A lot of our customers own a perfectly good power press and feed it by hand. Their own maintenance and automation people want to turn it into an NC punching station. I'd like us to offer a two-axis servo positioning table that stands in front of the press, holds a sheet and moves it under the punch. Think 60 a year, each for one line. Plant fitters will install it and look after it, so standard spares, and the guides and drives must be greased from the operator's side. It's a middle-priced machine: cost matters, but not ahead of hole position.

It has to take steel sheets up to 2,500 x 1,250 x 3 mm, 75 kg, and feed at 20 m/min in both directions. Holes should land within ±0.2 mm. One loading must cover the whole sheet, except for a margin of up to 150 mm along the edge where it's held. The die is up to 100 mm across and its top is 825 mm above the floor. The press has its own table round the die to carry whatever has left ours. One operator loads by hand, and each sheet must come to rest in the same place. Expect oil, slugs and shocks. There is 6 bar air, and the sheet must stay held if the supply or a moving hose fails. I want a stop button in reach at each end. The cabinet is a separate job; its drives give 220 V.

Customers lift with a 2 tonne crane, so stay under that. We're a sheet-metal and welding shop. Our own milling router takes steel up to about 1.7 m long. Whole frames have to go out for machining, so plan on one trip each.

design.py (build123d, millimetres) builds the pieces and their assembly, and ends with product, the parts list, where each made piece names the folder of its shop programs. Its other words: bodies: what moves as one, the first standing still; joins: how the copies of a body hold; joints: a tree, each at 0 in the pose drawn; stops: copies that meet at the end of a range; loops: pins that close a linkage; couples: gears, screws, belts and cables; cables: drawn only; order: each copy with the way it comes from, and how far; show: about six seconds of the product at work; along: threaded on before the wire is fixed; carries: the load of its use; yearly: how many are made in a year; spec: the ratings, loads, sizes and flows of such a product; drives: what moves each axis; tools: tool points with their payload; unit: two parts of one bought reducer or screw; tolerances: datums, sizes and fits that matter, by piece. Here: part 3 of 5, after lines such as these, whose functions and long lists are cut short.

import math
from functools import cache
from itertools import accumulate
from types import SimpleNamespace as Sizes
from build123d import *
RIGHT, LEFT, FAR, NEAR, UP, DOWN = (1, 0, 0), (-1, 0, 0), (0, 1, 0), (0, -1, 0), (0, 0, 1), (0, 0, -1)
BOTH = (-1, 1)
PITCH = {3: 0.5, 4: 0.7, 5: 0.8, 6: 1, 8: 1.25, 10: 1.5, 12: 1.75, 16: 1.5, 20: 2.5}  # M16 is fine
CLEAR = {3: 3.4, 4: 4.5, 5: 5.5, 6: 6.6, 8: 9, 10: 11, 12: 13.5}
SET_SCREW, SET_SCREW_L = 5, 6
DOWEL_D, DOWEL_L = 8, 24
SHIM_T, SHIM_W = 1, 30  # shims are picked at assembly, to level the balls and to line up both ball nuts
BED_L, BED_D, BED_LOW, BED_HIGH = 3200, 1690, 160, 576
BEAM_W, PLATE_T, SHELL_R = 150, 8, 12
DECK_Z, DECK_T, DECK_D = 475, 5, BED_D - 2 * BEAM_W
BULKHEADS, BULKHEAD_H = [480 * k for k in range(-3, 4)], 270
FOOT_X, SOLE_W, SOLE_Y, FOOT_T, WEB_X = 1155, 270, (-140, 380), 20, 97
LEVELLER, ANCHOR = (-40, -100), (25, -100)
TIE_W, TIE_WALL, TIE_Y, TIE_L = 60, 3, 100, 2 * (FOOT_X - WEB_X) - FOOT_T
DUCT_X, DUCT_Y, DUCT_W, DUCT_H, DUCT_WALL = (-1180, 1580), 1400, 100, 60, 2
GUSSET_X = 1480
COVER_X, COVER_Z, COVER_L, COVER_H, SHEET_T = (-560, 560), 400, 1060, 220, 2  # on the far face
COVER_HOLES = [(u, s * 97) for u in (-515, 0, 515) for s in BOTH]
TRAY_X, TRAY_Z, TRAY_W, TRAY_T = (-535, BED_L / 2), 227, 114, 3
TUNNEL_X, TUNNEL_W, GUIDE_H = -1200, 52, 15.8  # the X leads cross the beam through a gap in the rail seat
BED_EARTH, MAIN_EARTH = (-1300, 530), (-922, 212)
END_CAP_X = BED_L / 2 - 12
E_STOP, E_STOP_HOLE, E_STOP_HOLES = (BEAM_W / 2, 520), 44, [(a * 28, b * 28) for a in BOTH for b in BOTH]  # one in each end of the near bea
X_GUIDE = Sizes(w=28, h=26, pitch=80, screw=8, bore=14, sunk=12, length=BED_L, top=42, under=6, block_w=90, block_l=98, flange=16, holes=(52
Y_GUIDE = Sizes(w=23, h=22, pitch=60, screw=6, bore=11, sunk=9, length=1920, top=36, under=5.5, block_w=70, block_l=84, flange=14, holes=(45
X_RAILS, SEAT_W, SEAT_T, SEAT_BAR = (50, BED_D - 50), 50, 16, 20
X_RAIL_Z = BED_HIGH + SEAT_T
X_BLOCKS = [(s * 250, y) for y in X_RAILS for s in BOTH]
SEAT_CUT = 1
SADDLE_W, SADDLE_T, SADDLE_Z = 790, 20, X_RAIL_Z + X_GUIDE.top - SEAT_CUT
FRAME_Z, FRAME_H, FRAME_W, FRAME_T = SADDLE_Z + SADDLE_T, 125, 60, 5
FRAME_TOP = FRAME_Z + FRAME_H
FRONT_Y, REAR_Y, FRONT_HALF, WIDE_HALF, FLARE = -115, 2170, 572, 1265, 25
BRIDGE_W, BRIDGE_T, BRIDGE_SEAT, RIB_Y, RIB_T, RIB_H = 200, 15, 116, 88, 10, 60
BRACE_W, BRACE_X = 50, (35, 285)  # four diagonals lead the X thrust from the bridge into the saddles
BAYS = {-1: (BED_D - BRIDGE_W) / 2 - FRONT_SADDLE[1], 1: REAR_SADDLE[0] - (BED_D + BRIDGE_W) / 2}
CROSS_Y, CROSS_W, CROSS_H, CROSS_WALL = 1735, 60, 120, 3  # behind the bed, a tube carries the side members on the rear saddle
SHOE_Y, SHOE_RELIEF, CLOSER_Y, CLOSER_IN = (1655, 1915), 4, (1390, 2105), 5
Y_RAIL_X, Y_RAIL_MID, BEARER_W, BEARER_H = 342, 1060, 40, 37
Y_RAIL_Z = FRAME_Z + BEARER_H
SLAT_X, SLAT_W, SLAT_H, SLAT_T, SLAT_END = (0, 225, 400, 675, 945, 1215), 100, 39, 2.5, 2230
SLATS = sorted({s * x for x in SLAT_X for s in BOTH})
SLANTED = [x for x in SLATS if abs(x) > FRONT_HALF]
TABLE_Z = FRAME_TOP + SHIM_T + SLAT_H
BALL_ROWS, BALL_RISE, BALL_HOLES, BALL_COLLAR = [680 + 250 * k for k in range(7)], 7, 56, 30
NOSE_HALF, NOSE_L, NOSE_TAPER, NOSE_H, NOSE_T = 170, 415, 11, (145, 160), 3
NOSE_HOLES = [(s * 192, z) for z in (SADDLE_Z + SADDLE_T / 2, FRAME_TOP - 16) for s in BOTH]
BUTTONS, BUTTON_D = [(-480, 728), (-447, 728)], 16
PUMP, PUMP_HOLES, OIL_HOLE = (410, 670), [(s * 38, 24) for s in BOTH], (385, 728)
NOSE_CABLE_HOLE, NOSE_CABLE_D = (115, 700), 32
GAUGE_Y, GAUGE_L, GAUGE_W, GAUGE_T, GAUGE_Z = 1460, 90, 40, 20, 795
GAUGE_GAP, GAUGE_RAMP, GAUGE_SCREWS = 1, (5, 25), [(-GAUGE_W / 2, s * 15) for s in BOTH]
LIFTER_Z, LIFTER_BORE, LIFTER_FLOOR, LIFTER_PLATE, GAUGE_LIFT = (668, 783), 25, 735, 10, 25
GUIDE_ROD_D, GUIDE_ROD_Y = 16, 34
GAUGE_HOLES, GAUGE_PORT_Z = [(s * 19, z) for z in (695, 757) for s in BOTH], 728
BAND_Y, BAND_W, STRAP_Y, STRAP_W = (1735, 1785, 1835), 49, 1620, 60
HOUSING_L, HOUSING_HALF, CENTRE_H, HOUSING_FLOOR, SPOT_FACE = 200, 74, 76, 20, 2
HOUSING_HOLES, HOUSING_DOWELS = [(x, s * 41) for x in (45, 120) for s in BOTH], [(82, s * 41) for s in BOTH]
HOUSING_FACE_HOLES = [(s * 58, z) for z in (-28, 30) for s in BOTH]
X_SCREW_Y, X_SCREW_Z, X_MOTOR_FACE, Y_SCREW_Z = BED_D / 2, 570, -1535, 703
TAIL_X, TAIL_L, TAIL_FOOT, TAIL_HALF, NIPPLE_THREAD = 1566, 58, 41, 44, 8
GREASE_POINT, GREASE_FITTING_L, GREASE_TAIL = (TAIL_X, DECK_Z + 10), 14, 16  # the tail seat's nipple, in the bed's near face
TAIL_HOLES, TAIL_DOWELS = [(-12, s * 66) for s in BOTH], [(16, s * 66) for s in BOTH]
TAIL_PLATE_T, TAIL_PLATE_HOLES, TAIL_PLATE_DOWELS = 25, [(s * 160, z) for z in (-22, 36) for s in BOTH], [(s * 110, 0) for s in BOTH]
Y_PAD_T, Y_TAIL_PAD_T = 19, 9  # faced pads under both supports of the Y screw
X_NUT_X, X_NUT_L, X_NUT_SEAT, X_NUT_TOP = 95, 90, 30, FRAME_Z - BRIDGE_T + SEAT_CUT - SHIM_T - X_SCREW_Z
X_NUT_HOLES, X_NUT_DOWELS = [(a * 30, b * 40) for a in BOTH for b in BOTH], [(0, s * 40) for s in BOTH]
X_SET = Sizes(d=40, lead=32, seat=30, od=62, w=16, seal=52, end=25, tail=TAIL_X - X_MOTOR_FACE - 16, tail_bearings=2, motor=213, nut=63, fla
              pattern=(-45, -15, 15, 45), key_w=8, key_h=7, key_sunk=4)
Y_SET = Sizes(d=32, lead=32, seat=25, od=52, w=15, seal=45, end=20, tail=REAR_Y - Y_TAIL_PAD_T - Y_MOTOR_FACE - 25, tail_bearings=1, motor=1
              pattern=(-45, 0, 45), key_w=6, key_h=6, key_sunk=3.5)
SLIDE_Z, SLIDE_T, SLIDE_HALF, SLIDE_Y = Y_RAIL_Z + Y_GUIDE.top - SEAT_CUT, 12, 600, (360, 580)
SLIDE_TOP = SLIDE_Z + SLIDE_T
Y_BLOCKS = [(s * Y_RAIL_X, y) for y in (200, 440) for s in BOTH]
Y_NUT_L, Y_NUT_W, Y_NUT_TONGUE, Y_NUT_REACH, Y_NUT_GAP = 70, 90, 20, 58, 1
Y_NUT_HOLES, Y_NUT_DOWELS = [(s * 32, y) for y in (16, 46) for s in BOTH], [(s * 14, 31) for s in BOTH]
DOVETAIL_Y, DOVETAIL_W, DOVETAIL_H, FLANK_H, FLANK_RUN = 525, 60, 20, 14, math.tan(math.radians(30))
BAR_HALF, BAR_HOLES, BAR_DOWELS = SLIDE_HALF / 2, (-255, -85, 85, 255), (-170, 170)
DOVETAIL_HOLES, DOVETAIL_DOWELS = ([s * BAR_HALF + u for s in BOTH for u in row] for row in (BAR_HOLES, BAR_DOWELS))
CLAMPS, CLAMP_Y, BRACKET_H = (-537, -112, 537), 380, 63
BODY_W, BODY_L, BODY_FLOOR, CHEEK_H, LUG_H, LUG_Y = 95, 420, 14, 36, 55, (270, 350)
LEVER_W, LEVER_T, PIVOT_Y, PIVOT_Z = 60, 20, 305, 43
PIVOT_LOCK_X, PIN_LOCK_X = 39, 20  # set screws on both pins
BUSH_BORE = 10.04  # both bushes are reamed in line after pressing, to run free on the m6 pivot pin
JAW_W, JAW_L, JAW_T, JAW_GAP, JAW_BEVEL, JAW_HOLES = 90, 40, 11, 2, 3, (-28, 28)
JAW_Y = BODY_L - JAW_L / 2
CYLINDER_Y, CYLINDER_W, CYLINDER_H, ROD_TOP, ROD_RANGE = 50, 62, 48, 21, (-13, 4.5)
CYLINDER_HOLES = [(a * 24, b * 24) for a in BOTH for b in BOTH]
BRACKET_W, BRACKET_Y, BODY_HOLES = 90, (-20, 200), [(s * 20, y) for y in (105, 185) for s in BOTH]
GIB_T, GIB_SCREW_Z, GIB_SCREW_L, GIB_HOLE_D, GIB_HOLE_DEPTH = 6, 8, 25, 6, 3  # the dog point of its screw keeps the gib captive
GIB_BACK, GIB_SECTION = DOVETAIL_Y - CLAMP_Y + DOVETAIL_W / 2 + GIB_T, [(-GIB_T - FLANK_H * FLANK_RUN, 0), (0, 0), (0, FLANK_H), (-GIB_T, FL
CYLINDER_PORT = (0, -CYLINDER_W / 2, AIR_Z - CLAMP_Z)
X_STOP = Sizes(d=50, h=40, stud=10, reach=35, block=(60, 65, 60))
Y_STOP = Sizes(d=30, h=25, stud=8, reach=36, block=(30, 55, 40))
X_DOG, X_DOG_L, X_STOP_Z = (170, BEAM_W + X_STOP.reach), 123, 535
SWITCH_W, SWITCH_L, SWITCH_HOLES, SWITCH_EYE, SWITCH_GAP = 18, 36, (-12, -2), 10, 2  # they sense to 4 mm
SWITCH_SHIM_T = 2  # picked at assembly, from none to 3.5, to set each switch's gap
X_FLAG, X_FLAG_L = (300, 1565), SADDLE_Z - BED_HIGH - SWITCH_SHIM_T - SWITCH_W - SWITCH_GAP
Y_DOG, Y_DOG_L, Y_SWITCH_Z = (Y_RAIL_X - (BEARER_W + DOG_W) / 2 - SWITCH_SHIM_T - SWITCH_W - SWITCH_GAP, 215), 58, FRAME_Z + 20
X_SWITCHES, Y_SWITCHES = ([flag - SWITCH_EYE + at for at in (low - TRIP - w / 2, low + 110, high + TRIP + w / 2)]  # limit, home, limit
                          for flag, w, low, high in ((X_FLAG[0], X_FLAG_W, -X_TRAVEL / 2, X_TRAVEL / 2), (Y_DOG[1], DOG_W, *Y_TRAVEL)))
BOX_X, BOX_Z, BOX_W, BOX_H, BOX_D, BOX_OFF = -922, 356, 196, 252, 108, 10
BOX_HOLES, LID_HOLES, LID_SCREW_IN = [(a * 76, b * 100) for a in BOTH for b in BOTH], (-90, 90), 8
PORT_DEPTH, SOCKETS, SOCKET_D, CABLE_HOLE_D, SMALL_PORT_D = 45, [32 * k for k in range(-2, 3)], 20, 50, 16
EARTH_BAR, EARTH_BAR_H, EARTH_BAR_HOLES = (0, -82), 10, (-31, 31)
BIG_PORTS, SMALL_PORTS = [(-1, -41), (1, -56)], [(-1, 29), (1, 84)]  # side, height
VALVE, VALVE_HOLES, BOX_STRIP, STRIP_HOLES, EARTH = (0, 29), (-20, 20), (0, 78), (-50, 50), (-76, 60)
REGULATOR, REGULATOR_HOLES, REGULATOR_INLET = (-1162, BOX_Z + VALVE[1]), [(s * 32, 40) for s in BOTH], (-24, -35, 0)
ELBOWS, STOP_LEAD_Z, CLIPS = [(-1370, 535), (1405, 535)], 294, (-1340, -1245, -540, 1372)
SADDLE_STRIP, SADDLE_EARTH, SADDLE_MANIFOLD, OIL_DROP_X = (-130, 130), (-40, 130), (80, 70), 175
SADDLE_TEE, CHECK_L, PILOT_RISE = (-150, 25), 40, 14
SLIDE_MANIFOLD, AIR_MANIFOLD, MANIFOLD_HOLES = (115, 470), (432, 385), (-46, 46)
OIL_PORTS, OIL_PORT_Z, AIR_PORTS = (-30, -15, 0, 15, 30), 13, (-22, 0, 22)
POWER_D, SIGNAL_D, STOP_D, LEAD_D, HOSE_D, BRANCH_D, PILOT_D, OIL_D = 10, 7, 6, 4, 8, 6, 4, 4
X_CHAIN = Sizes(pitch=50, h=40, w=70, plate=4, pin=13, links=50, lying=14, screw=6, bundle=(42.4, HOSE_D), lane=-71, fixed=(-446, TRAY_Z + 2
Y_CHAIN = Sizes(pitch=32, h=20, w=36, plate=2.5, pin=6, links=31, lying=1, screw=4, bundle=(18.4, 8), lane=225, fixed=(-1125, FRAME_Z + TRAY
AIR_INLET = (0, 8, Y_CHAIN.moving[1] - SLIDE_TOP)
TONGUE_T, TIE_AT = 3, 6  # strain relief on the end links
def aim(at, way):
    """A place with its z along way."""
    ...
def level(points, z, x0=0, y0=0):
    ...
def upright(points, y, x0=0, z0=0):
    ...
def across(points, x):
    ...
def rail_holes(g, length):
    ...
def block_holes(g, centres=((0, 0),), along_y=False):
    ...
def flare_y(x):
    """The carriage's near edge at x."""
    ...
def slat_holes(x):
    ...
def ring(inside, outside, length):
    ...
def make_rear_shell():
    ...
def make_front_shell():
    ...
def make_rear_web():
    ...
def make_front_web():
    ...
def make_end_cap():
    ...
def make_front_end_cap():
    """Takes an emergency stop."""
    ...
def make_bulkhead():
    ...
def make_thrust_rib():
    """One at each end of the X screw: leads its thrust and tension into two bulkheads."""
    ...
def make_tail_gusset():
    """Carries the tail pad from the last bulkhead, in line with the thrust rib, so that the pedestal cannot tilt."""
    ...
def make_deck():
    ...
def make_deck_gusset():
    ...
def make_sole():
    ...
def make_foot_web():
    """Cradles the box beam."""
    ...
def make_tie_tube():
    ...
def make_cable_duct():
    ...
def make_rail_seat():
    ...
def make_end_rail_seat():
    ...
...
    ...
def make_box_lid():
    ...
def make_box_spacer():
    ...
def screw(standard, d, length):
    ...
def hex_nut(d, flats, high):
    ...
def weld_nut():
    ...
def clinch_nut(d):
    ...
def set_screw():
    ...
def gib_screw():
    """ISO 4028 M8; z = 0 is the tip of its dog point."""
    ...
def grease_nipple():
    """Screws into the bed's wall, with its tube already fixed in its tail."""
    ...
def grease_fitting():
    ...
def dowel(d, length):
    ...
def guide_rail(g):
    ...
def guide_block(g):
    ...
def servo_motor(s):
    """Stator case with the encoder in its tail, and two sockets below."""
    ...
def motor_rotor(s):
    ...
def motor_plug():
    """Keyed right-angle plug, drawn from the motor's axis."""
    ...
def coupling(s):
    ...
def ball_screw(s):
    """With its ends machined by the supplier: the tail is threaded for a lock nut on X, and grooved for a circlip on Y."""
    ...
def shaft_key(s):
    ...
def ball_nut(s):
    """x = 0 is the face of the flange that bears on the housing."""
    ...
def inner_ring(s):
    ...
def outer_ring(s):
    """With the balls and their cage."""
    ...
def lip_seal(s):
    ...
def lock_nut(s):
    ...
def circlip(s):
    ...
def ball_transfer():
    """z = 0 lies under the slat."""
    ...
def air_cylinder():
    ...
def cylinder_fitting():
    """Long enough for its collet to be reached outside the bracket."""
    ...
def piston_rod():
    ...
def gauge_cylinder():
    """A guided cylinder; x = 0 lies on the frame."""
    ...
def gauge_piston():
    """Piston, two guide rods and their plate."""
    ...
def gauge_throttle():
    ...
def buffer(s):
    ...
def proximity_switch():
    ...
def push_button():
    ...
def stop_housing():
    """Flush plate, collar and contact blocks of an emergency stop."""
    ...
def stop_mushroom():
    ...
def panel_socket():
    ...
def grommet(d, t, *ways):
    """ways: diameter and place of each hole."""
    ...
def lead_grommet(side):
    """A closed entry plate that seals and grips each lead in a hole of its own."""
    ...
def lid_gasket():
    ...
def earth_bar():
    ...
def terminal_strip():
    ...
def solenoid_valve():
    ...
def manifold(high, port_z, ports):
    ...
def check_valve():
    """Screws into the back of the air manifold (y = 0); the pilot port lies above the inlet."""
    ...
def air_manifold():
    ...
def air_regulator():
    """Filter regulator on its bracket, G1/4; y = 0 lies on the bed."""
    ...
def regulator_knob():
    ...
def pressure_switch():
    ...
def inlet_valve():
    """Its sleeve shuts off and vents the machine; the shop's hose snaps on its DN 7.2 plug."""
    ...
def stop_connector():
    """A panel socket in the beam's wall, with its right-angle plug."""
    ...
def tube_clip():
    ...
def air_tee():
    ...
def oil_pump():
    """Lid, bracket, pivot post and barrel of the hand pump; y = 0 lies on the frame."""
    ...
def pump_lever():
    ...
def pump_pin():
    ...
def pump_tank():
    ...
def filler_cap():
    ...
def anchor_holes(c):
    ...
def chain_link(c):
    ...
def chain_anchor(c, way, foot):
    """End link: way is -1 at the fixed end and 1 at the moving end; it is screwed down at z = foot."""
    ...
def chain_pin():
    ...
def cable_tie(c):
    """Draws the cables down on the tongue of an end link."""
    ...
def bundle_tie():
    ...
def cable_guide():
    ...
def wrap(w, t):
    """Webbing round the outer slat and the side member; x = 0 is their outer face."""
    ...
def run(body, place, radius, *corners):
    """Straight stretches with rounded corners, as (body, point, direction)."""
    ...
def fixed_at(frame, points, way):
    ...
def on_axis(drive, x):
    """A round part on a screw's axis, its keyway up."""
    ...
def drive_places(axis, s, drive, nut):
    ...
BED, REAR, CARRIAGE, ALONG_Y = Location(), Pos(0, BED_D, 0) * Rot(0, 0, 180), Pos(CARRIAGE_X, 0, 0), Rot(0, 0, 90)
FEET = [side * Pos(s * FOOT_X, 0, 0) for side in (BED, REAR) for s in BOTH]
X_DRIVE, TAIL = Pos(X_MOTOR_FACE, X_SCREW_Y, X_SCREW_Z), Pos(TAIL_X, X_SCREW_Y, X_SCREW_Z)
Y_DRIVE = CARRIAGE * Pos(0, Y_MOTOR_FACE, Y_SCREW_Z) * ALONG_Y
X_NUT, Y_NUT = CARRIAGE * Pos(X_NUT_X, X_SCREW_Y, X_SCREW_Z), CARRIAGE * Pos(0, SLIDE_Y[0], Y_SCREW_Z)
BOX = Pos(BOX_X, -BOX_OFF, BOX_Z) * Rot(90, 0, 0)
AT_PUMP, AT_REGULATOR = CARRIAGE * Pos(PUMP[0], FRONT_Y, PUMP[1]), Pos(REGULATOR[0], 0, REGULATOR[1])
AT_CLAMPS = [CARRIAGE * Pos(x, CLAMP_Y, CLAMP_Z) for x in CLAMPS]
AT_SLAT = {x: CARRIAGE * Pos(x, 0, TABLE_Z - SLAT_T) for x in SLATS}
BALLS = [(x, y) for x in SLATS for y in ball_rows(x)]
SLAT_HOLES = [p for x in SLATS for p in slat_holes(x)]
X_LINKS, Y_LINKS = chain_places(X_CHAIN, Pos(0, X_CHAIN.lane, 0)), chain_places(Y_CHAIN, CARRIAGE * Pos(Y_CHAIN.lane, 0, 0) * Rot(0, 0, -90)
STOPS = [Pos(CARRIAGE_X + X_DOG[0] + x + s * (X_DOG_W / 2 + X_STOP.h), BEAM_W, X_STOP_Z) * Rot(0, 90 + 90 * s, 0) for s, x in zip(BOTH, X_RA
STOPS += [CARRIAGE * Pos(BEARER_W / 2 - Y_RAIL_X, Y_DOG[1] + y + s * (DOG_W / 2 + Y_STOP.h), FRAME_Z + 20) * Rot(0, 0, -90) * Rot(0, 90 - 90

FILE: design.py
AT_X_SWITCHES = [Pos(x, X_FLAG[1], BED_HIGH + SWITCH_SHIM_T) for x in X_SWITCHES]
AT_Y_SWITCHES = [CARRIAGE * Plane((Y_RAIL_X - BEARER_W / 2 - SWITCH_SHIM_T, y, Y_SWITCH_Z), x_dir=FAR, z_dir=LEFT).location for y in Y_SWITCHES]
STRIPS = [BOX * Pos(*BOX_STRIP, SHEET_T), CARRIAGE * Pos(*SADDLE_STRIP, FRAME_Z)]
EARTHS = [BOX * Pos(*EARTH, SHEET_T), CARRIAGE * Pos(*SADDLE_EARTH, FRAME_Z), *fixed_at(BED, upright([BED_EARTH], BEAM_W), FAR), *fixed_at(BED, upright([MAIN_EARTH], 0), NEAR)]
MANIFOLDS = [CARRIAGE * Pos(*SADDLE_MANIFOLD, FRAME_Z) * Rot(0, 0, 180), CARRIAGE * Pos(*SLIDE_MANIFOLD, SLIDE_TOP), CARRIAGE * Pos(*AIR_MANIFOLD, SLIDE_TOP)]
AT_GAUGE, AT_TEE, AT_EARTH_BAR = CARRIAGE * Pos(-WIDE_HALF, GAUGE_Y, 0), CARRIAGE * Pos(*SADDLE_TEE, FRAME_Z) * Rot(-90, 0, 0), BOX * Pos(*EARTH_BAR, SHEET_T)
E_STOPS = [Plane((s * (END_CAP_X + PLATE_T / 2), *E_STOP), x_dir=FAR, z_dir=(s, 0, 0)).location for s in BOTH]
PORTS = {s: Vector(s * BOX_W / 2, v, PORT_DEPTH) for s, v in BIG_PORTS}
LEFT_LOOP = run("bed", BED, 120, *[(BOX * Pos(PORTS[-1] + Vector(u, 0, 0))).position for u in (0, -25)], (TUNNEL_X + 60, -95, 305), (TUNNEL_X - 15, -95, 375), (TUNNEL_X - 15, -90, 430))
RIGHT_LOOP = run("bed", BED, 200, *[(BOX * Pos(PORTS[1] + Vector(u, 0, 0))).position for u in (0, 30)], (-745, -62, 268))

PLACES = {
    "Front shell": [BED], "Rear shell": [REAR], "Front web": [BED], "Rear web": [REAR],
    **{name: [side * Pos(s * END_CAP_X, PLATE_T, BED_LOW + PLATE_T) for s in BOTH] for name, side in (("Front end cap", BED), ("End cap", REAR))},
    "Bulkhead": [Pos(x, BED_D / 2, DECK_Z - DECK_T) for x in BULKHEADS],
    "Deck": [Pos(0, BED_D / 2, DECK_Z)],
    "Deck gusset": [Pos(s * GUSSET_X, BED_D - BEAM_W, DECK_Z) for s in BOTH],
    "Sole": FEET,
    "Foot web": [foot * Pos(s * WEB_X, 0, 0) for foot in FEET for s in BOTH],
    "Levelling screw": [foot * Pos(*LEVELLER, 70) for foot in FEET],
    "Tie tube": [side * Pos(-TIE_L / 2, TIE_Y, BED_LOW - TIE_W / 2) for side in (BED, REAR)],
    "Cable duct": [Pos(DUCT_X[0], DUCT_Y, DECK_Z + DUCT_H / 2)],
    **{name: [Pos(BULKHEADS[k] + PLATE_T / 2, X_SCREW_Y - PLATE_T / 2, DECK_Z - DECK_T) for k in bays] for name, bays in (("Thrust rib", (0, -2)), ("Tail gusset", (-1,)))},
    "Rail seat": [Pos(0, y, BED_HIGH) for y in X_RAILS] + [Pos(-BED_L / 2, X_RAILS[1], BED_HIGH)],
    "End rail seat": [Pos(0, X_RAILS[0], BED_HIGH)], "Mid rail seat": [Pos(0, X_RAILS[0], BED_HIGH)],
    "Cable guide": [Pos(TUNNEL_X, X_RAILS[0], BED_HIGH)],
    "Motor pad": [Pos(X_MOTOR_FACE, X_SCREW_Y, DECK_Z)], "Tail pad": [Pos(TAIL_X, X_SCREW_Y, DECK_Z)],
    "X chain tray": [Pos(0, 0, TRAY_Z - TRAY_T)],
    "X stop block": STOPS[:2], "Y stop block": STOPS[2:],
    "X buffer": [stop * aim((0, X_STOP.reach, 0), RIGHT) for stop in STOPS[:2]], "Buffer": [stop * aim((0, Y_STOP.reach, 0), RIGHT) for stop in STOPS[2:]],
    "Emergency stop": E_STOPS, "Emergency stop button": E_STOPS, "Stop screw": [at * Pos(u, v, 3) for at in E_STOPS for u, v in E_STOP_HOLES],
    "Access cover": [REAR * Pos(x, 0, COVER_Z) * Rot(90, 0, 0) for x in COVER_X],
    "Cover screw": [REAR * aim(p, NEAR) for x in COVER_X for p in upright(COVER_HOLES, -SHEET_T, x, COVER_Z)],
    "X rail": [Pos(0, y, X_RAIL_Z) for y in X_RAILS],
    "X rail screw": [Pos(x, y, X_RAIL_Z + X_GUIDE.h - X_GUIDE.sunk) for y in X_RAILS for x, _ in rail_holes(X_GUIDE, BED_L)],
    "X guide block": [CARRIAGE * Pos(x, y, X_RAIL_Z) for x, y in X_BLOCKS],
    "Saddle screw": fixed_at(CARRIAGE, level(block_holes(X_GUIDE, X_BLOCKS), FRAME_Z), UP),
    **drive_places("X", X_SET, X_DRIVE, X_NUT * Pos(-X_NUT_L / 2, 0, 0)),
    **drive_places("Y", Y_SET, Y_DRIVE, Y_NUT * Pos(0, -Y_NUT_L, 0) * ALONG_Y),
    "Y circlip": [on_axis(Y_DRIVE, Y_SET.tail + Y_SET.w)],
    "X housing screw": fixed_at(X_DRIVE, level(HOUSING_HOLES, HOUSING_FLOOR - CENTRE_H - SPOT_FACE), UP),

    "X tail pedestal": [TAIL], "Grease fitting": [TAIL * aim((0, -TAIL_HALF, 0), NEAR)],
    "Grease nipple": fixed_at(BED, upright([GREASE_POINT], 0), NEAR),
    "Pedestal screw": fixed_at(TAIL, level(TAIL_HOLES, TAIL_FOOT - CENTRE_H), UP),
    "Bed dowel": fixed_at(X_DRIVE, level(HOUSING_DOWELS, -CENTRE_H - DOWEL_L / 2), UP) + fixed_at(TAIL, level(TAIL_DOWELS, -CENTRE_H - DOWEL_L / 2), UP),
    "X nut housing": [X_NUT], "Nut shim": [X_NUT * Pos(0, 0, X_NUT_TOP)],
    "Bridge screw": fixed_at(X_NUT, level(X_NUT_HOLES, FRAME_Z - X_SCREW_Z), UP),
    "Bridge dowel": fixed_at(X_NUT, level(X_NUT_DOWELS, X_NUT_TOP - DOWEL_L / 2), UP),
    "X switch": AT_X_SWITCHES, "Y switch": AT_Y_SWITCHES,
    "Switch shim": [at * Pos(0, 0, -SWITCH_SHIM_T) for at in AT_X_SWITCHES + AT_Y_SWITCHES],
    "X switch screw": [at * Pos(u, 0, SWITCH_W - 4) for at in AT_X_SWITCHES for u in SWITCH_HOLES],
    "Y switch screw": [at * Pos(u, 0, SWITCH_W - 4) for at in AT_Y_SWITCHES for u in SWITCH_HOLES],

    **{f"{name} member": [CARRIAGE * member_plane(k).location] for k, name in enumerate(("Front", "Right flare", "Right side", "Rear", "Left side", "Left flare"))},
    "Front saddle": [CARRIAGE * Pos(0, 0, SADDLE_Z)], "Rear saddle": [CARRIAGE * Pos(0, 0, SADDLE_Z)],
    "Nut bridge": [CARRIAGE * Pos(0, X_SCREW_Y, FRAME_Z - BRIDGE_T)],
    "Bridge rib": [CARRIAGE * Pos(0, X_SCREW_Y + s * RIB_Y, FRAME_Z - BRIDGE_T) for s in BOTH],
    **{name: [CARRIAGE * Plane((s * BRACE_X[0], X_SCREW_Y + way * BRIDGE_W / 2, FRAME_Z - BRIDGE_T / 2), (s * (BRACE_X[1] - BRACE_X[0]), way * BAYS[way], 0), (0, 0, s * way)).location
              for s in BOTH] for name, way in (("Front brace", -1), ("Rear brace", 1))},
    "Cross beam": [CARRIAGE * Pos(-WIDE_HALF, CROSS_Y, SADDLE_Z - CROSS_H / 2)],
    "Beam shoe": [CARRIAGE * Pos(s * (WIDE_HALF - FRAME_W / 2), 0, SADDLE_Z) for s in BOTH],
    "Side closer": [CARRIAGE * Pos(s * (WIDE_HALF - FRAME_W + CLOSER_IN + FRAME_T / 2), 0, 0) for s in BOTH],
    "Y drive pad": [CARRIAGE * Pos(0, FRONT_Y, Y_SCREW_Z)], "Y tail pad": [CARRIAGE * Pos(0, REAR_Y - FRAME_T, Y_SCREW_Z)],
    "Carriage floor": [CARRIAGE * Pos(0, 0, FRAME_Z - TRAY_T)],
    "Rail bearer": [CARRIAGE * Pos(s * Y_RAIL_X, 0, FRAME_Z) for s in BOTH],
    "Y chain tray": [CARRIAGE * Pos(Y_CHAIN.lane, 0, FRAME_Z)],
    "X dog": [CARRIAGE * Pos(*X_DOG, SADDLE_Z)], "X flag": [CARRIAGE * Pos(*X_FLAG, SADDLE_Z)],
    "Y rail": [CARRIAGE * Pos(s * Y_RAIL_X, Y_RAIL_MID, Y_RAIL_Z) * ALONG_Y for s in BOTH],
    "Y rail screw": [CARRIAGE * Pos(s * Y_RAIL_X, Y_RAIL_MID + y, Y_RAIL_Z + Y_GUIDE.h - Y_GUIDE.sunk) for s in BOTH for y, _ in rail_holes(Y_GUIDE, Y_GUIDE.length)],
    "Y housing screw": fixed_at(CARRIAGE, upright(HOUSING_FACE_HOLES, FRONT_Y + FRAME_T, 0, Y_SCREW_Z), FAR),
    "Y tail plate": [CARRIAGE * Pos(0, REAR_Y - FRAME_T - Y_TAIL_PAD_T, Y_SCREW_Z)],
    "Tail plate screw": fixed_at(CARRIAGE, upright(TAIL_PLATE_HOLES, REAR_Y, 0, Y_SCREW_Z), FAR),
    "Tail plate dowel": fixed_at(CARRIAGE, upright(TAIL_PLATE_DOWELS, REAR_Y - FRAME_T, 0, Y_SCREW_Z), NEAR),
    "Middle slat": [AT_SLAT[x] for x in SLATS if abs(x) < FRONT_HALF],
    **{f"{side} {size} slat": [AT_SLAT[s * x]] for side, s in (("Left", -1), ("Right", 1)) for size, x in zip(("long", "medium", "short"), SLAT_X[3:])},
    "Slat end": [AT_SLAT[x] * Pos(0, flare_y(x), 0) * Rot(0, 0, FLARE if x < 0 else 180 - FLARE) for x in SLANTED],
    "Weld nut": fixed_at(CARRIAGE, level(SLAT_HOLES, FRAME_TOP - FRAME_T), DOWN) + fixed_at(AT_GAUGE, across(GAUGE_HOLES, FRAME_T), RIGHT),
    "Square shim": [CARRIAGE * Pos(*p, FRAME_TOP) for x in SLATS for p in slat_holes(x)[x in SLANTED:]],
    "Slanted shim": [CARRIAGE * Pos(*slat_holes(x)[0], FRAME_TOP + SHIM_T * (x < 0)) * Rot(0, 180 * (x < 0), 0) for x in SLANTED],
    "Slat spacer": fixed_at(CARRIAGE, level(SLAT_HOLES, FRAME_TOP + SHIM_T), UP),
    "Slat screw": fixed_at(CARRIAGE, level(SLAT_HOLES, TABLE_Z), UP),
    "Ball transfer": [AT_SLAT[x] * Pos(0, y, 0) for x, y in BALLS],
    "Transfer screw": [AT_SLAT[x] * Pos(s * BALL_HOLES / 2, y, SLAT_T) for x, y in BALLS for s in BOTH],
    "Nose cover": [CARRIAGE * Pos(0, FRONT_Y, FRAME_TOP - NOSE_T)],
    "Nose screw": fixed_at(CARRIAGE, upright(NOSE_HOLES, FRONT_Y - NOSE_T), NEAR),
    "Gauge cylinder": [AT_GAUGE], "Gauge piston": [AT_GAUGE], "Gauge throttle": [AT_GAUGE * aim((0, 0, GAUGE_PORT_Z), RIGHT)],
    "Side gauge": [AT_GAUGE * Pos(0, 0, GAUGE_Z)], "Gauge top screw": fixed_at(AT_GAUGE, level(GAUGE_SCREWS, GAUGE_Z + GAUGE_T), UP),
    "Gauge screw": fixed_at(AT_GAUGE, across(GAUGE_HOLES, -GAUGE_W), LEFT),
    "Corner pad": [CARRIAGE * Pos(s * WIDE_HALF, y, 0) * Rot(0, 0, 90 - 90 * s) for s in BOTH for y in BAND_Y],
    "Corner strap": [CARRIAGE * Pos(s * WIDE_HALF, STRAP_Y, 0) * Rot(0, 0, 90 - 90 * s) for s in BOTH],
    "Push button": fixed_at(CARRIAGE, upright(BUTTONS, FRONT_Y), NEAR),
    "Button nut": fixed_at(CARRIAGE, upright(BUTTONS, FRONT_Y + FRAME_T), FAR),
    "Oil pump": [AT_PUMP], "Pump lever": [AT_PUMP], "Pump pin": [AT_PUMP], "Pump tank": [AT_PUMP], "Filler cap": [AT_PUMP],
    "Pump screw": fixed_at(AT_PUMP, upright(PUMP_HOLES, -3), NEAR),
    "Oil grommet": fixed_at(CARRIAGE, upright([OIL_HOLE], FRONT_Y), NEAR),
    "Frame grommet": fixed_at(CARRIAGE, upright([NOSE_CABLE_HOLE], FRONT_Y), NEAR),

    "Y guide block": [CARRIAGE * Pos(x, y, Y_RAIL_Z) * ALONG_Y for x, y in Y_BLOCKS],
    "Slide plate": [CARRIAGE * Pos(0, 0, SLIDE_Z)],
    "Slide screw": fixed_at(CARRIAGE, level(block_holes(Y_GUIDE, Y_BLOCKS, True), SLIDE_TOP), UP),
    "Y dog": [CARRIAGE * Pos(s * Y_DOG[0], Y_DOG[1], SLIDE_Z) for s in BOTH],
    "Y nut housing": [Y_NUT], "Y nut shim": [CARRIAGE * Pos(0, SLIDE_Y[0], SLIDE_TOP - SEAT_CUT)],
    "Tongue screw": fixed_at(CARRIAGE, level(Y_NUT_HOLES, SLIDE_TOP + Y_NUT_TONGUE, 0, SLIDE_Y[0]), UP),
    "Dovetail bar": [CARRIAGE * Pos(s * BAR_HALF, DOVETAIL_Y, SLIDE_TOP) for s in BOTH],
    "Dovetail screw": [CARRIAGE * Pos(x, DOVETAIL_Y, SLIDE_TOP + DOVETAIL_H / 2) for x in DOVETAIL_HOLES],
    "Slide dowel": fixed_at(CARRIAGE, level(Y_NUT_DOWELS, SLIDE_Z, 0, SLIDE_Y[0]) + [(x, DOVETAIL_Y, SLIDE_Z) for x in DOVETAIL_DOWELS], UP),
    "Clamp bracket": [at * Pos(0, 0, -BRACKET_H) for at in AT_CLAMPS],
    "Gib": [at * Pos(0, GIB_BACK, -BRACKET_H) for at in AT_CLAMPS],
    "Gib screw": [at * aim((0, GIB_BACK - GIB_HOLE_DEPTH, GIB_SCREW_Z - BRACKET_H), FAR) for at in AT_CLAMPS],
    "Clamp body": AT_CLAMPS,
    "Body screw": [at * Pos(x, y, BODY_FLOOR - 8.5) for at in AT_CLAMPS for x, y in BODY_HOLES],
    "Clamp lever": [at * Pos(0, 0, PIVOT_Z) for at in AT_CLAMPS],
    "Lever bush": [at * aim((s * LEVER_W / 2, PIVOT_Y, PIVOT_Z), (-s, 0, 0)) for at in AT_CLAMPS for s in BOTH],
    "Pivot pin": [at * aim((-45, PIVOT_Y, PIVOT_Z), RIGHT) for at in AT_CLAMPS],
    "Lever pin": [at * aim((-LEVER_W / 2, CYLINDER_Y, PIVOT_Z), RIGHT) for at in AT_CLAMPS],
    "Pivot set screw": [at * Pos(PIVOT_LOCK_X, PIVOT_Y, PIVOT_Z + 5 + SET_SCREW_L) for at in AT_CLAMPS],
    "Lever set screw": [at * Pos(PIN_LOCK_X, CYLINDER_Y, PIVOT_Z + 4 + SET_SCREW_L) for at in AT_CLAMPS],
    "Cylinder fitting": [at * Pos(0, CYLINDER_Y, 0) * aim(CYLINDER_PORT, NEAR) for at in AT_CLAMPS],
    "Jaw insert": [at * jaw for at in AT_CLAMPS for jaw in (Pos(0, JAW_Y, BODY_FLOOR), Pos(0, JAW_Y, BODY_FLOOR + 2 * JAW_T + JAW_GAP) * Rot(180, 0, 0))],
    "Lower insert screw": [at * aim((x, JAW_Y, BODY_FLOOR / 2), DOWN) for at in AT_CLAMPS for x in JAW_HOLES],
    "Upper insert screw": [at * Pos(x, JAW_Y, PIVOT_Z + (LEVER_T - BODY_FLOOR) / 2) for at in AT_CLAMPS for x in JAW_HOLES],
    "Clamp cylinder": [at * Pos(0, CYLINDER_Y, 0) for at in AT_CLAMPS],
    "Piston rod": [at * Pos(0, CYLINDER_Y, 0) for at in AT_CLAMPS],
    "Rod eye": [at * Pos(0, CYLINDER_Y, ROD_TOP) for at in AT_CLAMPS],
    "Cylinder screw": [at * Pos(x, CYLINDER_Y + y, BODY_FLOOR / 2) for at in AT_CLAMPS for x, y in CYLINDER_HOLES],

    "Junction box": [BOX], **{name: [BOX * Pos(0, 0, BOX_D + SHEET_T)] for name in ("Box lid", "Lid gasket")},
    "Box spacer": fixed_at(BOX, level(BOX_HOLES, -BOX_OFF), UP),
    "Box screw": fixed_at(BOX, level(BOX_HOLES, SHEET_T), UP),
    "Lid screw": [BOX * aim((s * (BOX_W / 2 + SHEET_T + 0.2), v, BOX_D - LID_SCREW_IN), (s, 0, 0)) for s in BOTH for v in LID_HOLES],
    "Box clinch nut": fixed_at(BOX, box_nuts(), DOWN),
    "Lid clinch nut": [BOX * aim((s * (BOX_W / 2 - SHEET_T), v, BOX_D - LID_SCREW_IN), (-s, 0, 0)) for s in BOTH for v in LID_HOLES],
    **{f"{kind} socket": [BOX * aim((SOCKETS[k], -BOX_H / 2, PORT_DEPTH), NEAR) for k in places] for kind, places in (("Power", (0, 4)), ("Encoder", (1, 3)), ("Signal", (2,)))},
    "Socket nut": [BOX * aim((u, SHEET_T - BOX_H / 2, PORT_DEPTH), FAR) for u in SOCKETS],
    **{name: [BOX * Plane(PORTS[s], FAR, (s, 0, 0)).location] for name, s in (("Box grommet", -1), ("Chain lead grommet", 1))},
    "Bundle tie": [aim(at, way) for _, at, way in (LEFT_LOOP[3], LEFT_LOOP[-1], RIGHT_LOOP[-1])],
    "Small grommet": [BOX * aim((s * BOX_W / 2, v, PORT_DEPTH), (s, 0, 0)) for s, v in SMALL_PORTS],
    "Terminal strip": STRIPS, "Earth bar": [AT_EARTH_BAR],
    "Clamp valve": [BOX * Pos(*VALVE, SHEET_T)],
    "Earth lug": EARTHS, "Toothed washer": [at * Pos(0, 0, 1) for at in EARTHS], "Earth screw": [at * Pos(0, 0, 1.5) for at in EARTHS],
    "Box fitting screw": [STRIPS[0] * Pos(u, 0, 3) for u in STRIP_HOLES] + [BOX * Pos(VALVE[0], VALVE[1] + v, SHEET_T + 3) for v in VALVE_HOLES]
    + [AT_EARTH_BAR * Pos(u, 0, 3) for u in EARTH_BAR_HOLES],
    "Saddle fitting screw": [STRIPS[1] * Pos(u, 0, 3) for u in STRIP_HOLES] + [MANIFOLDS[0] * Pos(u, 0, 3) for u in MANIFOLD_HOLES] + [AT_TEE * aim((0, -3, -11), NEAR)],
    "Slide fitting screw": [at * Pos(u, 0, 3) for at in MANIFOLDS[1:] for u in MANIFOLD_HOLES],
    "Oil manifold": MANIFOLDS[:2], "Air manifold": MANIFOLDS[2:], "Check valve": [MANIFOLDS[2] * Pos(AIR_INLET)], "Air tee": [AT_TEE],
    "Air regulator": [AT_REGULATOR], "Regulator knob": [AT_REGULATOR], "Pressure switch": [AT_REGULATOR],
    "Regulator screw": fixed_at(AT_REGULATOR, upright(REGULATOR_HOLES, -2), NEAR),
    "Inlet valve": [AT_REGULATOR * aim(REGULATOR_INLET, LEFT)],
    "Stop connector": [Pos(x, 0, z) for x, z in ELBOWS],
    "Tube clip": [Pos(x, 0, STOP_LEAD_Z) for x in CLIPS],
    "Clip screw": [aim((x, -3, STOP_LEAD_Z - 11), NEAR) for x in CLIPS],

    "X chain foot": X_LINKS[:1], "X chain link": X_LINKS[1:-1], "X chain head": X_LINKS[-1:],
    "Chain pin": [at * aim((0, s * X_CHAIN.w / 2, 0), (0, s, 0)) for at in X_LINKS[1:] for s in BOTH],
    "X anchor screw": [X_LINKS[0] * Pos(-u, v, 3 - X_CHAIN.h / 2) for u, v in anchor_holes(X_CHAIN)] + [X_LINKS[-1] * Pos(u, v, X_CHAIN.moving[1] - SADDLE_Z + 3) for u, v in anchor_holes(X_CHAIN)],
    "X cable tie": [X_LINKS[k] * Pos(s * (1.2 * X_CHAIN.pitch + TIE_AT), 0, 0) for k, s in zip((0, -1), BOTH)],
    "Y cable tie": [Y_LINKS[k] * Pos(s * (1.2 * Y_CHAIN.pitch + TIE_AT), 0, 0) * Rot(180 * k, 0, 0) for k, s in zip((0, -1), BOTH)],
    **{f"{axis} tray nut": fixed_at(links[0], [(-u, v, -c.h / 2 - TRAY_T) for u, v in anchor_holes(c)], DOWN) for axis, c, links in (("X", X_CHAIN, X_LINKS), ("Y", Y_CHAIN, Y_LINKS))},
    "Y chain foot": Y_LINKS[:1], "Y chain link": Y_LINKS[1:-1], "Y chain head": Y_LINKS[-1:],
    "Y anchor screw": [Y_LINKS[0] * Pos(-u, v, 3 - Y_CHAIN.h / 2) for u, v in anchor_holes(Y_CHAIN)] + [Y_LINKS[-1] * aim((u, v, Y_CHAIN.moving[1] - SLIDE_TOP - 3), DOWN) for u, v in anchor_holes(Y_CHAIN)],
}

SCREWS = {name: size for size, names in {
    ("ISO4762", 3, 20): ["X switch screw", "Y switch screw"],
    ("ISO4762", 6, 16): ["Lower insert screw", "Upper insert screw", "Cylinder screw"],
    ("ISO4762", 6, 20): ["X cap screw", "Y cap screw", "Box screw"],
    ("ISO4762", 6, 25): ["Y rail screw"],
    ("ISO4762", 8, 20): ["Slide screw", "Dovetail screw", "Body screw"],
    ("ISO4762", 8, 25): ["X rail screw", "X motor screw", "Y motor screw", "X flange screw", "Y flange screw"],
    ("ISO4762", 8, 30): ["Tongue screw"],
    ("ISO4762", 8, 55): ["Gauge screw"],
    ("ISO4762", 10, 30): ["Saddle screw", "Bridge screw", "Tail plate screw"],
    ("ISO4762", 10, 40): ["Y housing screw"],
    ("ISO4762", 12, 35): ["X housing screw"],
    ("ISO4762", 12, 55): ["Pedestal screw"],
    ("ISO4762", 20, 70): ["Levelling screw"],
    ("ISO7380", 4, 8): ["Lid screw", "Earth screw", "Box fitting screw", "Saddle fitting screw", "Slide fitting screw", "Clip screw", "Y anchor screw", "Stop screw"],
    ("ISO7380", 5, 8): ["Transfer screw", "Nose screw", "Pump screw"],
    ("ISO7380", 6, 10): ["Cover screw", "Regulator screw", "X anchor screw"],
    ("ISO7380", 6, 30): ["Gauge top screw"],
    ("ISO7380", 8, 55): ["Slat screw"]}.items() for name in names}


def placed(name, piece=None):
    piece = piece or screw(*SCREWS[name])
    return [at * piece for at in PLACES[name]]


if __name__ == "__main__":
    assembly = Compound(children=[
        *placed("Front shell", make_front_shell()),  # Front shell
        *placed("Rear shell", make_rear_shell()),  # Rear shell
        *placed("Front web", make_front_web()),  # Front web
        *placed("Rear web", make_rear_web()),  # Rear web
        *placed("End cap", make_end_cap()),  # End cap
        *placed("Front end cap", make_front_end_cap()),  # Front end cap
        *placed("Bulkhead", make_bulkhead()),  # Bulkhead
        *placed("Deck", make_deck()),  # Deck
        *placed("Deck gusset", make_deck_gusset()),  # Deck gusset
        *placed("Sole", make_sole()),  # Sole
        *placed("Foot web", make_foot_web()),  # Foot web
        *placed("Levelling screw"),  # Levelling screw
        *placed("Tie tube", make_tie_tube()),  # Tie tube
        *placed("Cable duct", make_cable_duct()),  # Cable duct
        *placed("Thrust rib", make_thrust_rib()),  # Thrust rib
        *placed("Tail gusset", make_tail_gusset()),  # Tail gusset
        *placed("Rail seat", make_rail_seat()),  # Rail seat
        *placed("End rail seat", make_end_rail_seat()),  # End rail seat
        *placed("Mid rail seat", make_mid_rail_seat()),  # Mid rail seat
        *placed("Cable guide", cable_guide()),  # Cable guide
        *placed("Motor pad", make_motor_pad()),  # Motor pad
        *placed("Tail pad", make_tail_pad()),  # Tail pad
        *placed("X chain tray", make_x_chain_tray()),  # X chain tray
        *placed("X stop block", make_x_stop_block()),  # X stop block
        *placed("Y stop block", make_y_stop_block()),  # Y stop block
        *placed("Buffer", buffer(Y_STOP)),  # Buffer
        *placed("X buffer", buffer(X_STOP)),  # X buffer
        *placed("Emergency stop", stop_housing()),  # Emergency stop
        *placed("Emergency stop button", stop_mushroom()),  # Emergency stop button
        *placed("Stop screw"),  # Stop screw
        *placed("Access cover", make_access_cover()),  # Access cover
        *placed("Cover screw"),  # Cover screw
        *placed("X rail", guide_rail(X_GUIDE)),  # X rail
        *placed("X rail screw"),  # X rail screw
        *placed("X guide block", guide_block(X_GUIDE)),  # X guide block
        *placed("Saddle screw"),  # Saddle screw
        *placed("X drive housing", make_x_drive_housing()),  # X drive housing
        *placed("X motor", servo_motor(X_SET)),  # X motor
        *placed("X motor rotor", motor_rotor(X_SET)),  # X motor rotor
        *placed("X ball screw", ball_screw(X_SET)),  # X ball screw
        *placed("X ball nut", ball_nut(X_SET)),  # X ball nut
        *placed("X motor plug", motor_plug()),  # X motor plug
        *placed("X coupling", coupling(X_SET)),  # X coupling
        *placed("X shaft key", shaft_key(X_SET)),  # X shaft key
        *placed("X lock nut", lock_nut(X_SET)),  # X lock nut
        *placed("X bearing spacer", make_x_bearing_spacer()),  # X bearing spacer
        *placed("X thrust bearing inner", inner_ring(X_SET)),  # X thrust bearing inner
        *placed("X thrust bearing outer", outer_ring(X_SET)),  # X thrust bearing outer
        *placed("X seal", lip_seal(X_SET)),  # X seal
        *placed("X bearing cap", make_x_bearing_cap()),  # X bearing cap
        *placed("X tail bearing inner", inner_ring(X_SET)),  # X tail bearing inner
        *placed("X tail bearing outer", outer_ring(X_SET)),  # X tail bearing outer
        *placed("X cap screw"),  # X cap screw
        *placed("X motor screw"),  # X motor screw
        *placed("X flange screw"),  # X flange screw
        *placed("Y drive housing", make_y_drive_housing()),  # Y drive housing
        *placed("Y motor", servo_motor(Y_SET)),  # Y motor
        *placed("Y motor rotor", motor_rotor(Y_SET)),  # Y motor rotor
        *placed("Y ball screw", ball_screw(Y_SET)),  # Y ball screw
        *placed("Y ball nut", ball_nut(Y_SET)),  # Y ball nut
        *placed("Y motor plug", motor_plug()),  # Y motor plug
        *placed("Y coupling", coupling(Y_SET)),  # Y coupling
        *placed("Y shaft key", shaft_key(Y_SET)),  # Y shaft key
        *placed("Y lock nut", lock_nut(Y_SET)),  # Y lock nut
        *placed("Y bearing spacer", make_y_bearing_spacer()),  # Y bearing spacer
        *placed("Y thrust bearing inner", inner_ring(Y_SET)),  # Y thrust bearing inner
        *placed("Y thrust bearing outer", outer_ring(Y_SET)),  # Y thrust bearing outer
        *placed("Y seal", lip_seal(Y_SET)),  # Y seal
        *placed("Y bearing cap", make_y_bearing_cap()),  # Y bearing cap
        *placed("Y tail bearing inner", inner_ring(Y_SET)),  # Y tail bearing inner
        *placed("Y tail bearing outer", outer_ring(Y_SET)),  # Y tail bearing outer
        *placed("Y circlip", circlip(Y_SET)),  # Y circlip
        *placed("Y cap screw"),  # Y cap screw
        *placed("Y motor screw"),  # Y motor screw
        *placed("Y flange screw"),  # Y flange screw
        *placed("X housing screw"),  # X housing screw
        *placed("X tail pedestal", make_x_tail_pedestal()),  # X tail pedestal
        *placed("Grease nipple", grease_nipple()),  # Grease nipple
        *placed("Grease fitting", grease_fitting()),  # Grease fitting
        *placed("Pedestal screw"),  # Pedestal screw
        *placed("Bed dowel", dowel(DOWEL_D, DOWEL_L)),  # Bed dowel
        *placed("X nut housing", make_x_nut_housing()),  # X nut housing
        *placed("Nut shim", make_nut_shim()),  # Nut shim
        *placed("Bridge screw"),  # Bridge screw
        *placed("Bridge dowel", dowel(DOWEL_D, DOWEL_L)),  # Bridge dowel
        *placed("X switch", proximity_switch()),  # X switch
        *placed("Y switch", proximity_switch()),  # Y switch
        *placed("Switch shim", make_switch_shim()),  # Switch shim
        *placed("X switch screw"),  # X switch screw
        *placed("Y switch screw"),  # Y switch screw
        *placed("Front member", make_front_member()),  # Front member
        *placed("Right flare member", make_right_flare_member()),  # Right flare member
        *placed("Right side member", make_right_side_member()),  # Right side member
        *placed("Rear member", make_rear_member()),  # Rear member
        *placed("Left side member", make_left_side_member()),  # Left side member
        *placed("Left flare member", make_left_flare_member()),  # Left flare member
        *placed("Front saddle", make_front_saddle()),  # Front saddle
        *placed("Rear saddle", make_rear_saddle()),  # Rear saddle
        *placed("Nut bridge", make_nut_bridge()),  # Nut bridge
        *placed("Bridge rib", make_bridge_rib()),  # Bridge rib
        *placed("Front brace", make_front_brace()),  # Front brace
        *placed("Rear brace", make_rear_brace()),  # Rear brace
        *placed("Cross beam", make_cross_beam()),  # Cross beam
        *placed("Beam shoe", make_beam_shoe()),  # Beam shoe
        *placed("Side closer", make_side_closer()),  # Side closer
        *placed("Y drive pad", make_y_drive_pad()),  # Y drive pad
        *placed("Y tail pad", make_y_tail_pad()),  # Y tail pad
        *placed("Carriage floor", make_carriage_floor()),  # Carriage floor
        *placed("Rail bearer", make_rail_bearer()),  # Rail bearer
        *placed("Y chain tray", make_y_chain_tray()),  # Y chain tray
        *placed("X dog", make_x_dog()),  # X dog
        *placed("X flag", make_x_flag()),  # X flag
        *placed("Y rail", guide_rail(Y_GUIDE)),  # Y rail
        *placed("Y rail screw"),  # Y rail screw
        *placed("Y housing screw"),  # Y housing screw
        *placed("Y tail plate", make_y_tail_plate()),  # Y tail plate
        *placed("Tail plate screw"),  # Tail plate screw
        *placed("Tail plate dowel", dowel(DOWEL_D, DOWEL_L)),  # Tail plate dowel
        *placed("Middle slat", make_middle_slat()),  # Middle slat
        *placed("Left long slat", make_left_long_slat()),  # Left long slat
        *placed("Left medium slat", make_left_medium_slat()),  # Left medium slat
        *placed("Left short slat", make_left_short_slat()),  # Left short slat
        *placed("Right long slat", make_right_long_slat()),  # Right long slat
        *placed("Right medium slat", make_right_medium_slat()),  # Right medium slat
        *placed("Right short slat", make_right_short_slat()),  # Right short slat
        *placed("Slat end", make_slat_end()),  # Slat end
        *placed("Weld nut", weld_nut()),  # Weld nut
        *placed("Square shim", make_square_shim()),  # Square shim
        *placed("Slanted shim", make_slanted_shim()),  # Slanted shim
        *placed("Slat spacer", make_slat_spacer()),  # Slat spacer
        *placed("Slat screw"),  # Slat screw
        *placed("Ball transfer", ball_transfer()),  # Ball transfer
        *placed("Transfer screw"),  # Transfer screw
        *placed("Nose cover", make_nose_cover()),  # Nose cover
        *placed("Nose screw"),  # Nose screw

        *placed("Side gauge", make_side_gauge()),  # Side gauge
        *placed("Gauge top screw"),  # Gauge top screw
        *placed("Gauge cylinder", gauge_cylinder()),  # Gauge cylinder
        *placed("Gauge piston", gauge_piston()),  # Gauge piston
        *placed("Gauge throttle", gauge_throttle()),  # Gauge throttle
        *placed("Gauge screw"),  # Gauge screw
        *placed("Corner pad", wrap(BAND_W, 2)),  # Corner pad
        *placed("Corner strap", wrap(STRAP_W, 2)),  # Corner strap
        *placed("Push button", push_button()),  # Push button
        *placed("Button nut", hex_nut(BUTTON_D, 19, 4)),  # Button nut
        *placed("Oil pump", oil_pump()),  # Oil pump
        *placed("Pump lever", pump_lever()),  # Pump lever
        *placed("Pump pin", pump_pin()),  # Pump pin
        *placed("Pump tank", pump_tank()),  # Pump tank
        *placed("Filler cap", filler_cap()),  # Filler cap
        *placed("Pump screw"),  # Pump screw
        *placed("Oil grommet", grommet(CLEAR[10], FRAME_T)),  # Oil grommet
        *placed("Frame grommet", grommet(NOSE_CABLE_D, FRAME_T)),  # Frame grommet
        *placed("Y guide block", guide_block(Y_GUIDE)),  # Y guide block
        *placed("Slide plate", make_slide_plate()),  # Slide plate
        *placed("Slide screw"),  # Slide screw
        *placed("Y dog", make_y_dog()),  # Y dog
        *placed("Y nut housing", make_y_nut_housing()),  # Y nut housing
        *placed("Y nut shim", make_y_nut_shim()),  # Y nut shim
        *placed("Tongue screw"),  # Tongue screw
        *placed("Dovetail bar", make_dovetail_bar()),  # Dovetail bar
        *placed("Dovetail screw"),  # Dovetail screw
        *placed("Slide dowel", dowel(DOWEL_D, DOWEL_L)),  # Slide dowel
        *placed("Clamp bracket", make_clamp_bracket()),  # Clamp bracket
        *placed("Gib", make_gib()),  # Gib
        *placed("Gib screw", gib_screw()),  # Gib screw
        *placed("Clamp body", make_clamp_body()),  # Clamp body
        *placed("Body screw"),  # Body screw
        *placed("Clamp lever", make_clamp_lever()),  # Clamp lever
        *placed("Lever bush", ring(BUSH_BORE, 12, 20)),  # Lever bush
        *placed("Pivot pin", dowel(10, 90)),  # Pivot pin
        *placed("Lever pin", dowel(8, LEVER_W)),  # Lever pin
        *placed("Pivot set screw", set_screw()),  # Pivot set screw
        *placed("Lever set screw", set_screw()),  # Lever set screw
        *placed("Cylinder fitting", cylinder_fitting()),  # Cylinder fitting
        *placed("Jaw insert", make_jaw_insert()),  # Jaw insert
        *placed("Lower insert screw"),  # Lower insert screw
        *placed("Upper insert screw"),  # Upper insert screw
        *placed("Clamp cylinder", air_cylinder()),  # Clamp cylinder
        *placed("Piston rod", piston_rod()),  # Piston rod
        *placed("Rod eye", make_rod_eye()),  # Rod eye
        *placed("Cylinder screw"),  # Cylinder screw
        *placed("Junction box", make_junction_box()),  # Junction box
        *placed("Box lid", make_box_lid()),  # Box lid
        *placed("Lid gasket", lid_gasket()),  # Lid gasket
        *placed("Box spacer", make_box_spacer()),  # Box spacer
        *placed("Box screw"),  # Box screw
        *placed("Lid screw"),  # Lid screw
        *placed("Box clinch nut", clinch_nut(4)),  # Box clinch nut
        *placed("Lid clinch nut", clinch_nut(4)),  # Lid clinch nut
        *placed("Power socket", panel_socket()),  # Power socket
        *placed("Encoder socket", panel_socket()),  # Encoder socket
        *placed("Signal socket", panel_socket()),  # Signal socket
        *placed("Socket nut", hex_nut(SOCKET_D, 23, 4)),  # Socket nut
        *placed("Box grommet", lead_grommet(-1)),  # Box grommet
        *placed("Chain lead grommet", lead_grommet(1)),  # Chain lead grommet
        *placed("Bundle tie", bundle_tie()),  # Bundle tie
        *placed("Small grommet", grommet(SMALL_PORT_D, SHEET_T, (HOSE_D, 0, 0))),  # Small grommet
        *placed("Terminal strip", terminal_strip()),  # Terminal strip
        *placed("Earth bar", earth_bar()),  # Earth bar
        *placed("Clamp valve", solenoid_valve()),  # Clamp valve
        *placed("Earth lug", ring(4.3, 14, 1)),  # Earth lug
        *placed("Toothed washer", ring(4.3, 8, 0.5)),  # Toothed washer
        *placed("Earth screw"),  # Earth screw
        *placed("Box fitting screw"),  # Box fitting screw
        *placed("Saddle fitting screw"),  # Saddle fitting screw
        *placed("Slide fitting screw"),  # Slide fitting screw
        *placed("Oil manifold", manifold(20, OIL_PORT_Z, OIL_PORTS)),  # Oil manifold
        *placed("Air manifold", air_manifold()),  # Air manifold
        *placed("Check valve", check_valve()),  # Check valve
        *placed("Air regulator", air_regulator()),  # Air regulator
        *placed("Regulator knob", regulator_knob()),  # Regulator knob
        *placed("Pressure switch", pressure_switch()),  # Pressure switch
        *placed("Regulator screw"),  # Regulator screw
        *placed("Inlet valve", inlet_valve()),  # Inlet valve
        *placed("Stop connector", stop_connector()),  # Stop connector
        *placed("Tube clip", tube_clip()),  # Tube clip
        *placed("Air tee", air_tee()),  # Air tee
        *placed("Clip screw"),  # Clip screw
        *placed("X chain foot", chain_anchor(X_CHAIN, -1, -X_CHAIN.h / 2)),  # X chain foot
        *placed("X chain link", chain_link(X_CHAIN)),  # X chain link
        *placed("X chain head", chain_anchor(X_CHAIN, 1, X_CHAIN.moving[1] - SADDLE_Z)),  # X chain head
        *placed("Chain pin", chain_pin()),  # Chain pin
        *placed("X anchor screw"),  # X anchor screw
        *placed("X cable tie", cable_tie(X_CHAIN)),  # X cable tie
        *placed("Y cable tie", cable_tie(Y_CHAIN)),  # Y cable tie
        *placed("X tray nut", clinch_nut(X_CHAIN.screw)),  # X tray nut
        *placed("Y tray nut", clinch_nut(Y_CHAIN.screw)),  # Y tray nut
        *placed("Y chain foot", chain_anchor(Y_CHAIN, -1, -Y_CHAIN.h / 2)),  # Y chain foot
        *placed("Y chain link", chain_link(Y_CHAIN)),  # Y chain link
        *placed("Y chain head", chain_anchor(Y_CHAIN, 1, Y_CHAIN.moving[1] - SLIDE_TOP)),  # Y chain head
        *placed("Y anchor screw"),  # Y anchor screw
    ])


# The product

def every(*pieces):
    return [f"{piece}-{k + 1}" for piece in pieces for k in range(len(PLACES[piece]))]


def some(piece, *numbers):
    return [f"{piece}-{k}" for k in numbers]


def of_clamp(n, *pieces):
    """The copies that belong to clamp n."""
    return [name for piece in pieces for k, name in enumerate(every(piece)) if k * len(CLAMPS) // len(PLACES[piece]) == n - 1]


def made(material, finish, *names, **more):
    return {name: {"folder": name.lower().replace(" ", "_"), "material": material, "finish": finish, **more} for name in names}


def bought(what, material, finish, grams, *threads):
    return {"bought": what, "material": material, "finish": finish, "grams": grams, **({"threads": list(threads)} if threads else {})}


def thread(male, d, start, way, length, pitch=None):
    return {"male": male, "d": d, "pitch": pitch or PITCH[d], "from": list(start), "to": list(Vector(start) + Vector(way) * length)}


def put(copies, way=UP, travel=100):
    return {"put": copies, "from": list(way), "travel": travel}


def group(name, steps, way=UP, travel=400):
    return [{"group": name, "steps": steps}, put([f"@{name}"], way, travel)]


def joined(how, one, others):
    return [[other, one, how] for other in others]


def point(place, *at):
    return [round(v, 3) for v in (place * Pos(*at)).position]


GREY, RED, SLATE, BLACK, PALE = "#585962 paint", "#f2333a paint", "#4a4d59 paint", "#1e1f26 paint", "#e2e1e4 paint"
S235, C45, DC01 = "mild steel S235", "steel C45", "steel DC01"
X_CHAIN_NAME, Y_CHAIN_NAME = "drag chain 32 x 53, pitch 50, R65", "drag chain 15 x 25, pitch 32"
PUMP_NAME, REGULATOR_NAME = "hand lever oil pump 0.6 l", "air filter regulator G1/4 with pressure switch 24 V"
CYLINDER_NAME = "compact pneumatic cylinder, bore 50, stroke 20, spring return, 6 bar"
LIFTER_NAME = f"guided pneumatic cylinder, bore {LIFTER_BORE}, stroke {GAUGE_LIFT}, {GUIDE_ROD_D} mm guide rods, spring return, 6 bar"
E_STOP_NAME = "emergency stop switch, 40 mm mushroom, latching, two break contacts, 24 V, flush plate"
BED_WELDMENT = ["Front shell", "Rear shell", "Front web", "Rear web", "End cap", "Front end cap", "Bulkhead", "Deck", "Deck gusset", "Sole", "Foot web", "Tie tube", "Cable duct",
                "Thrust rib", "Rail seat", "End rail seat", "Mid rail seat", "Motor pad", "Tail pad", "X chain tray", "X stop block"]
MEMBERS = [name for name in PLACES if name.endswith(" member")]
CARRIAGE_WELDMENT = MEMBERS + ["Front saddle", "Rear saddle", "Nut bridge", "Carriage floor", "Rail bearer", "Y chain tray", "X dog", "X flag", "Y stop block",
                               "Bridge rib", "Front brace", "Rear brace", "Cross beam", "Beam shoe", "Side closer", "Y drive pad", "Y tail pad"]
LOCKED = ["Y housing screw", "Tail plate screw", "Transfer screw", "Nose screw", "Pump screw", "Body screw", "Stop screw", "Cover screw", "Regulator screw"]  # short grips, beside a press
SLAT_PIECES = ["Left short slat", "Left medium slat", "Left long slat", "Middle slat", "Right long slat", "Right medium slat", "Right short slat"]
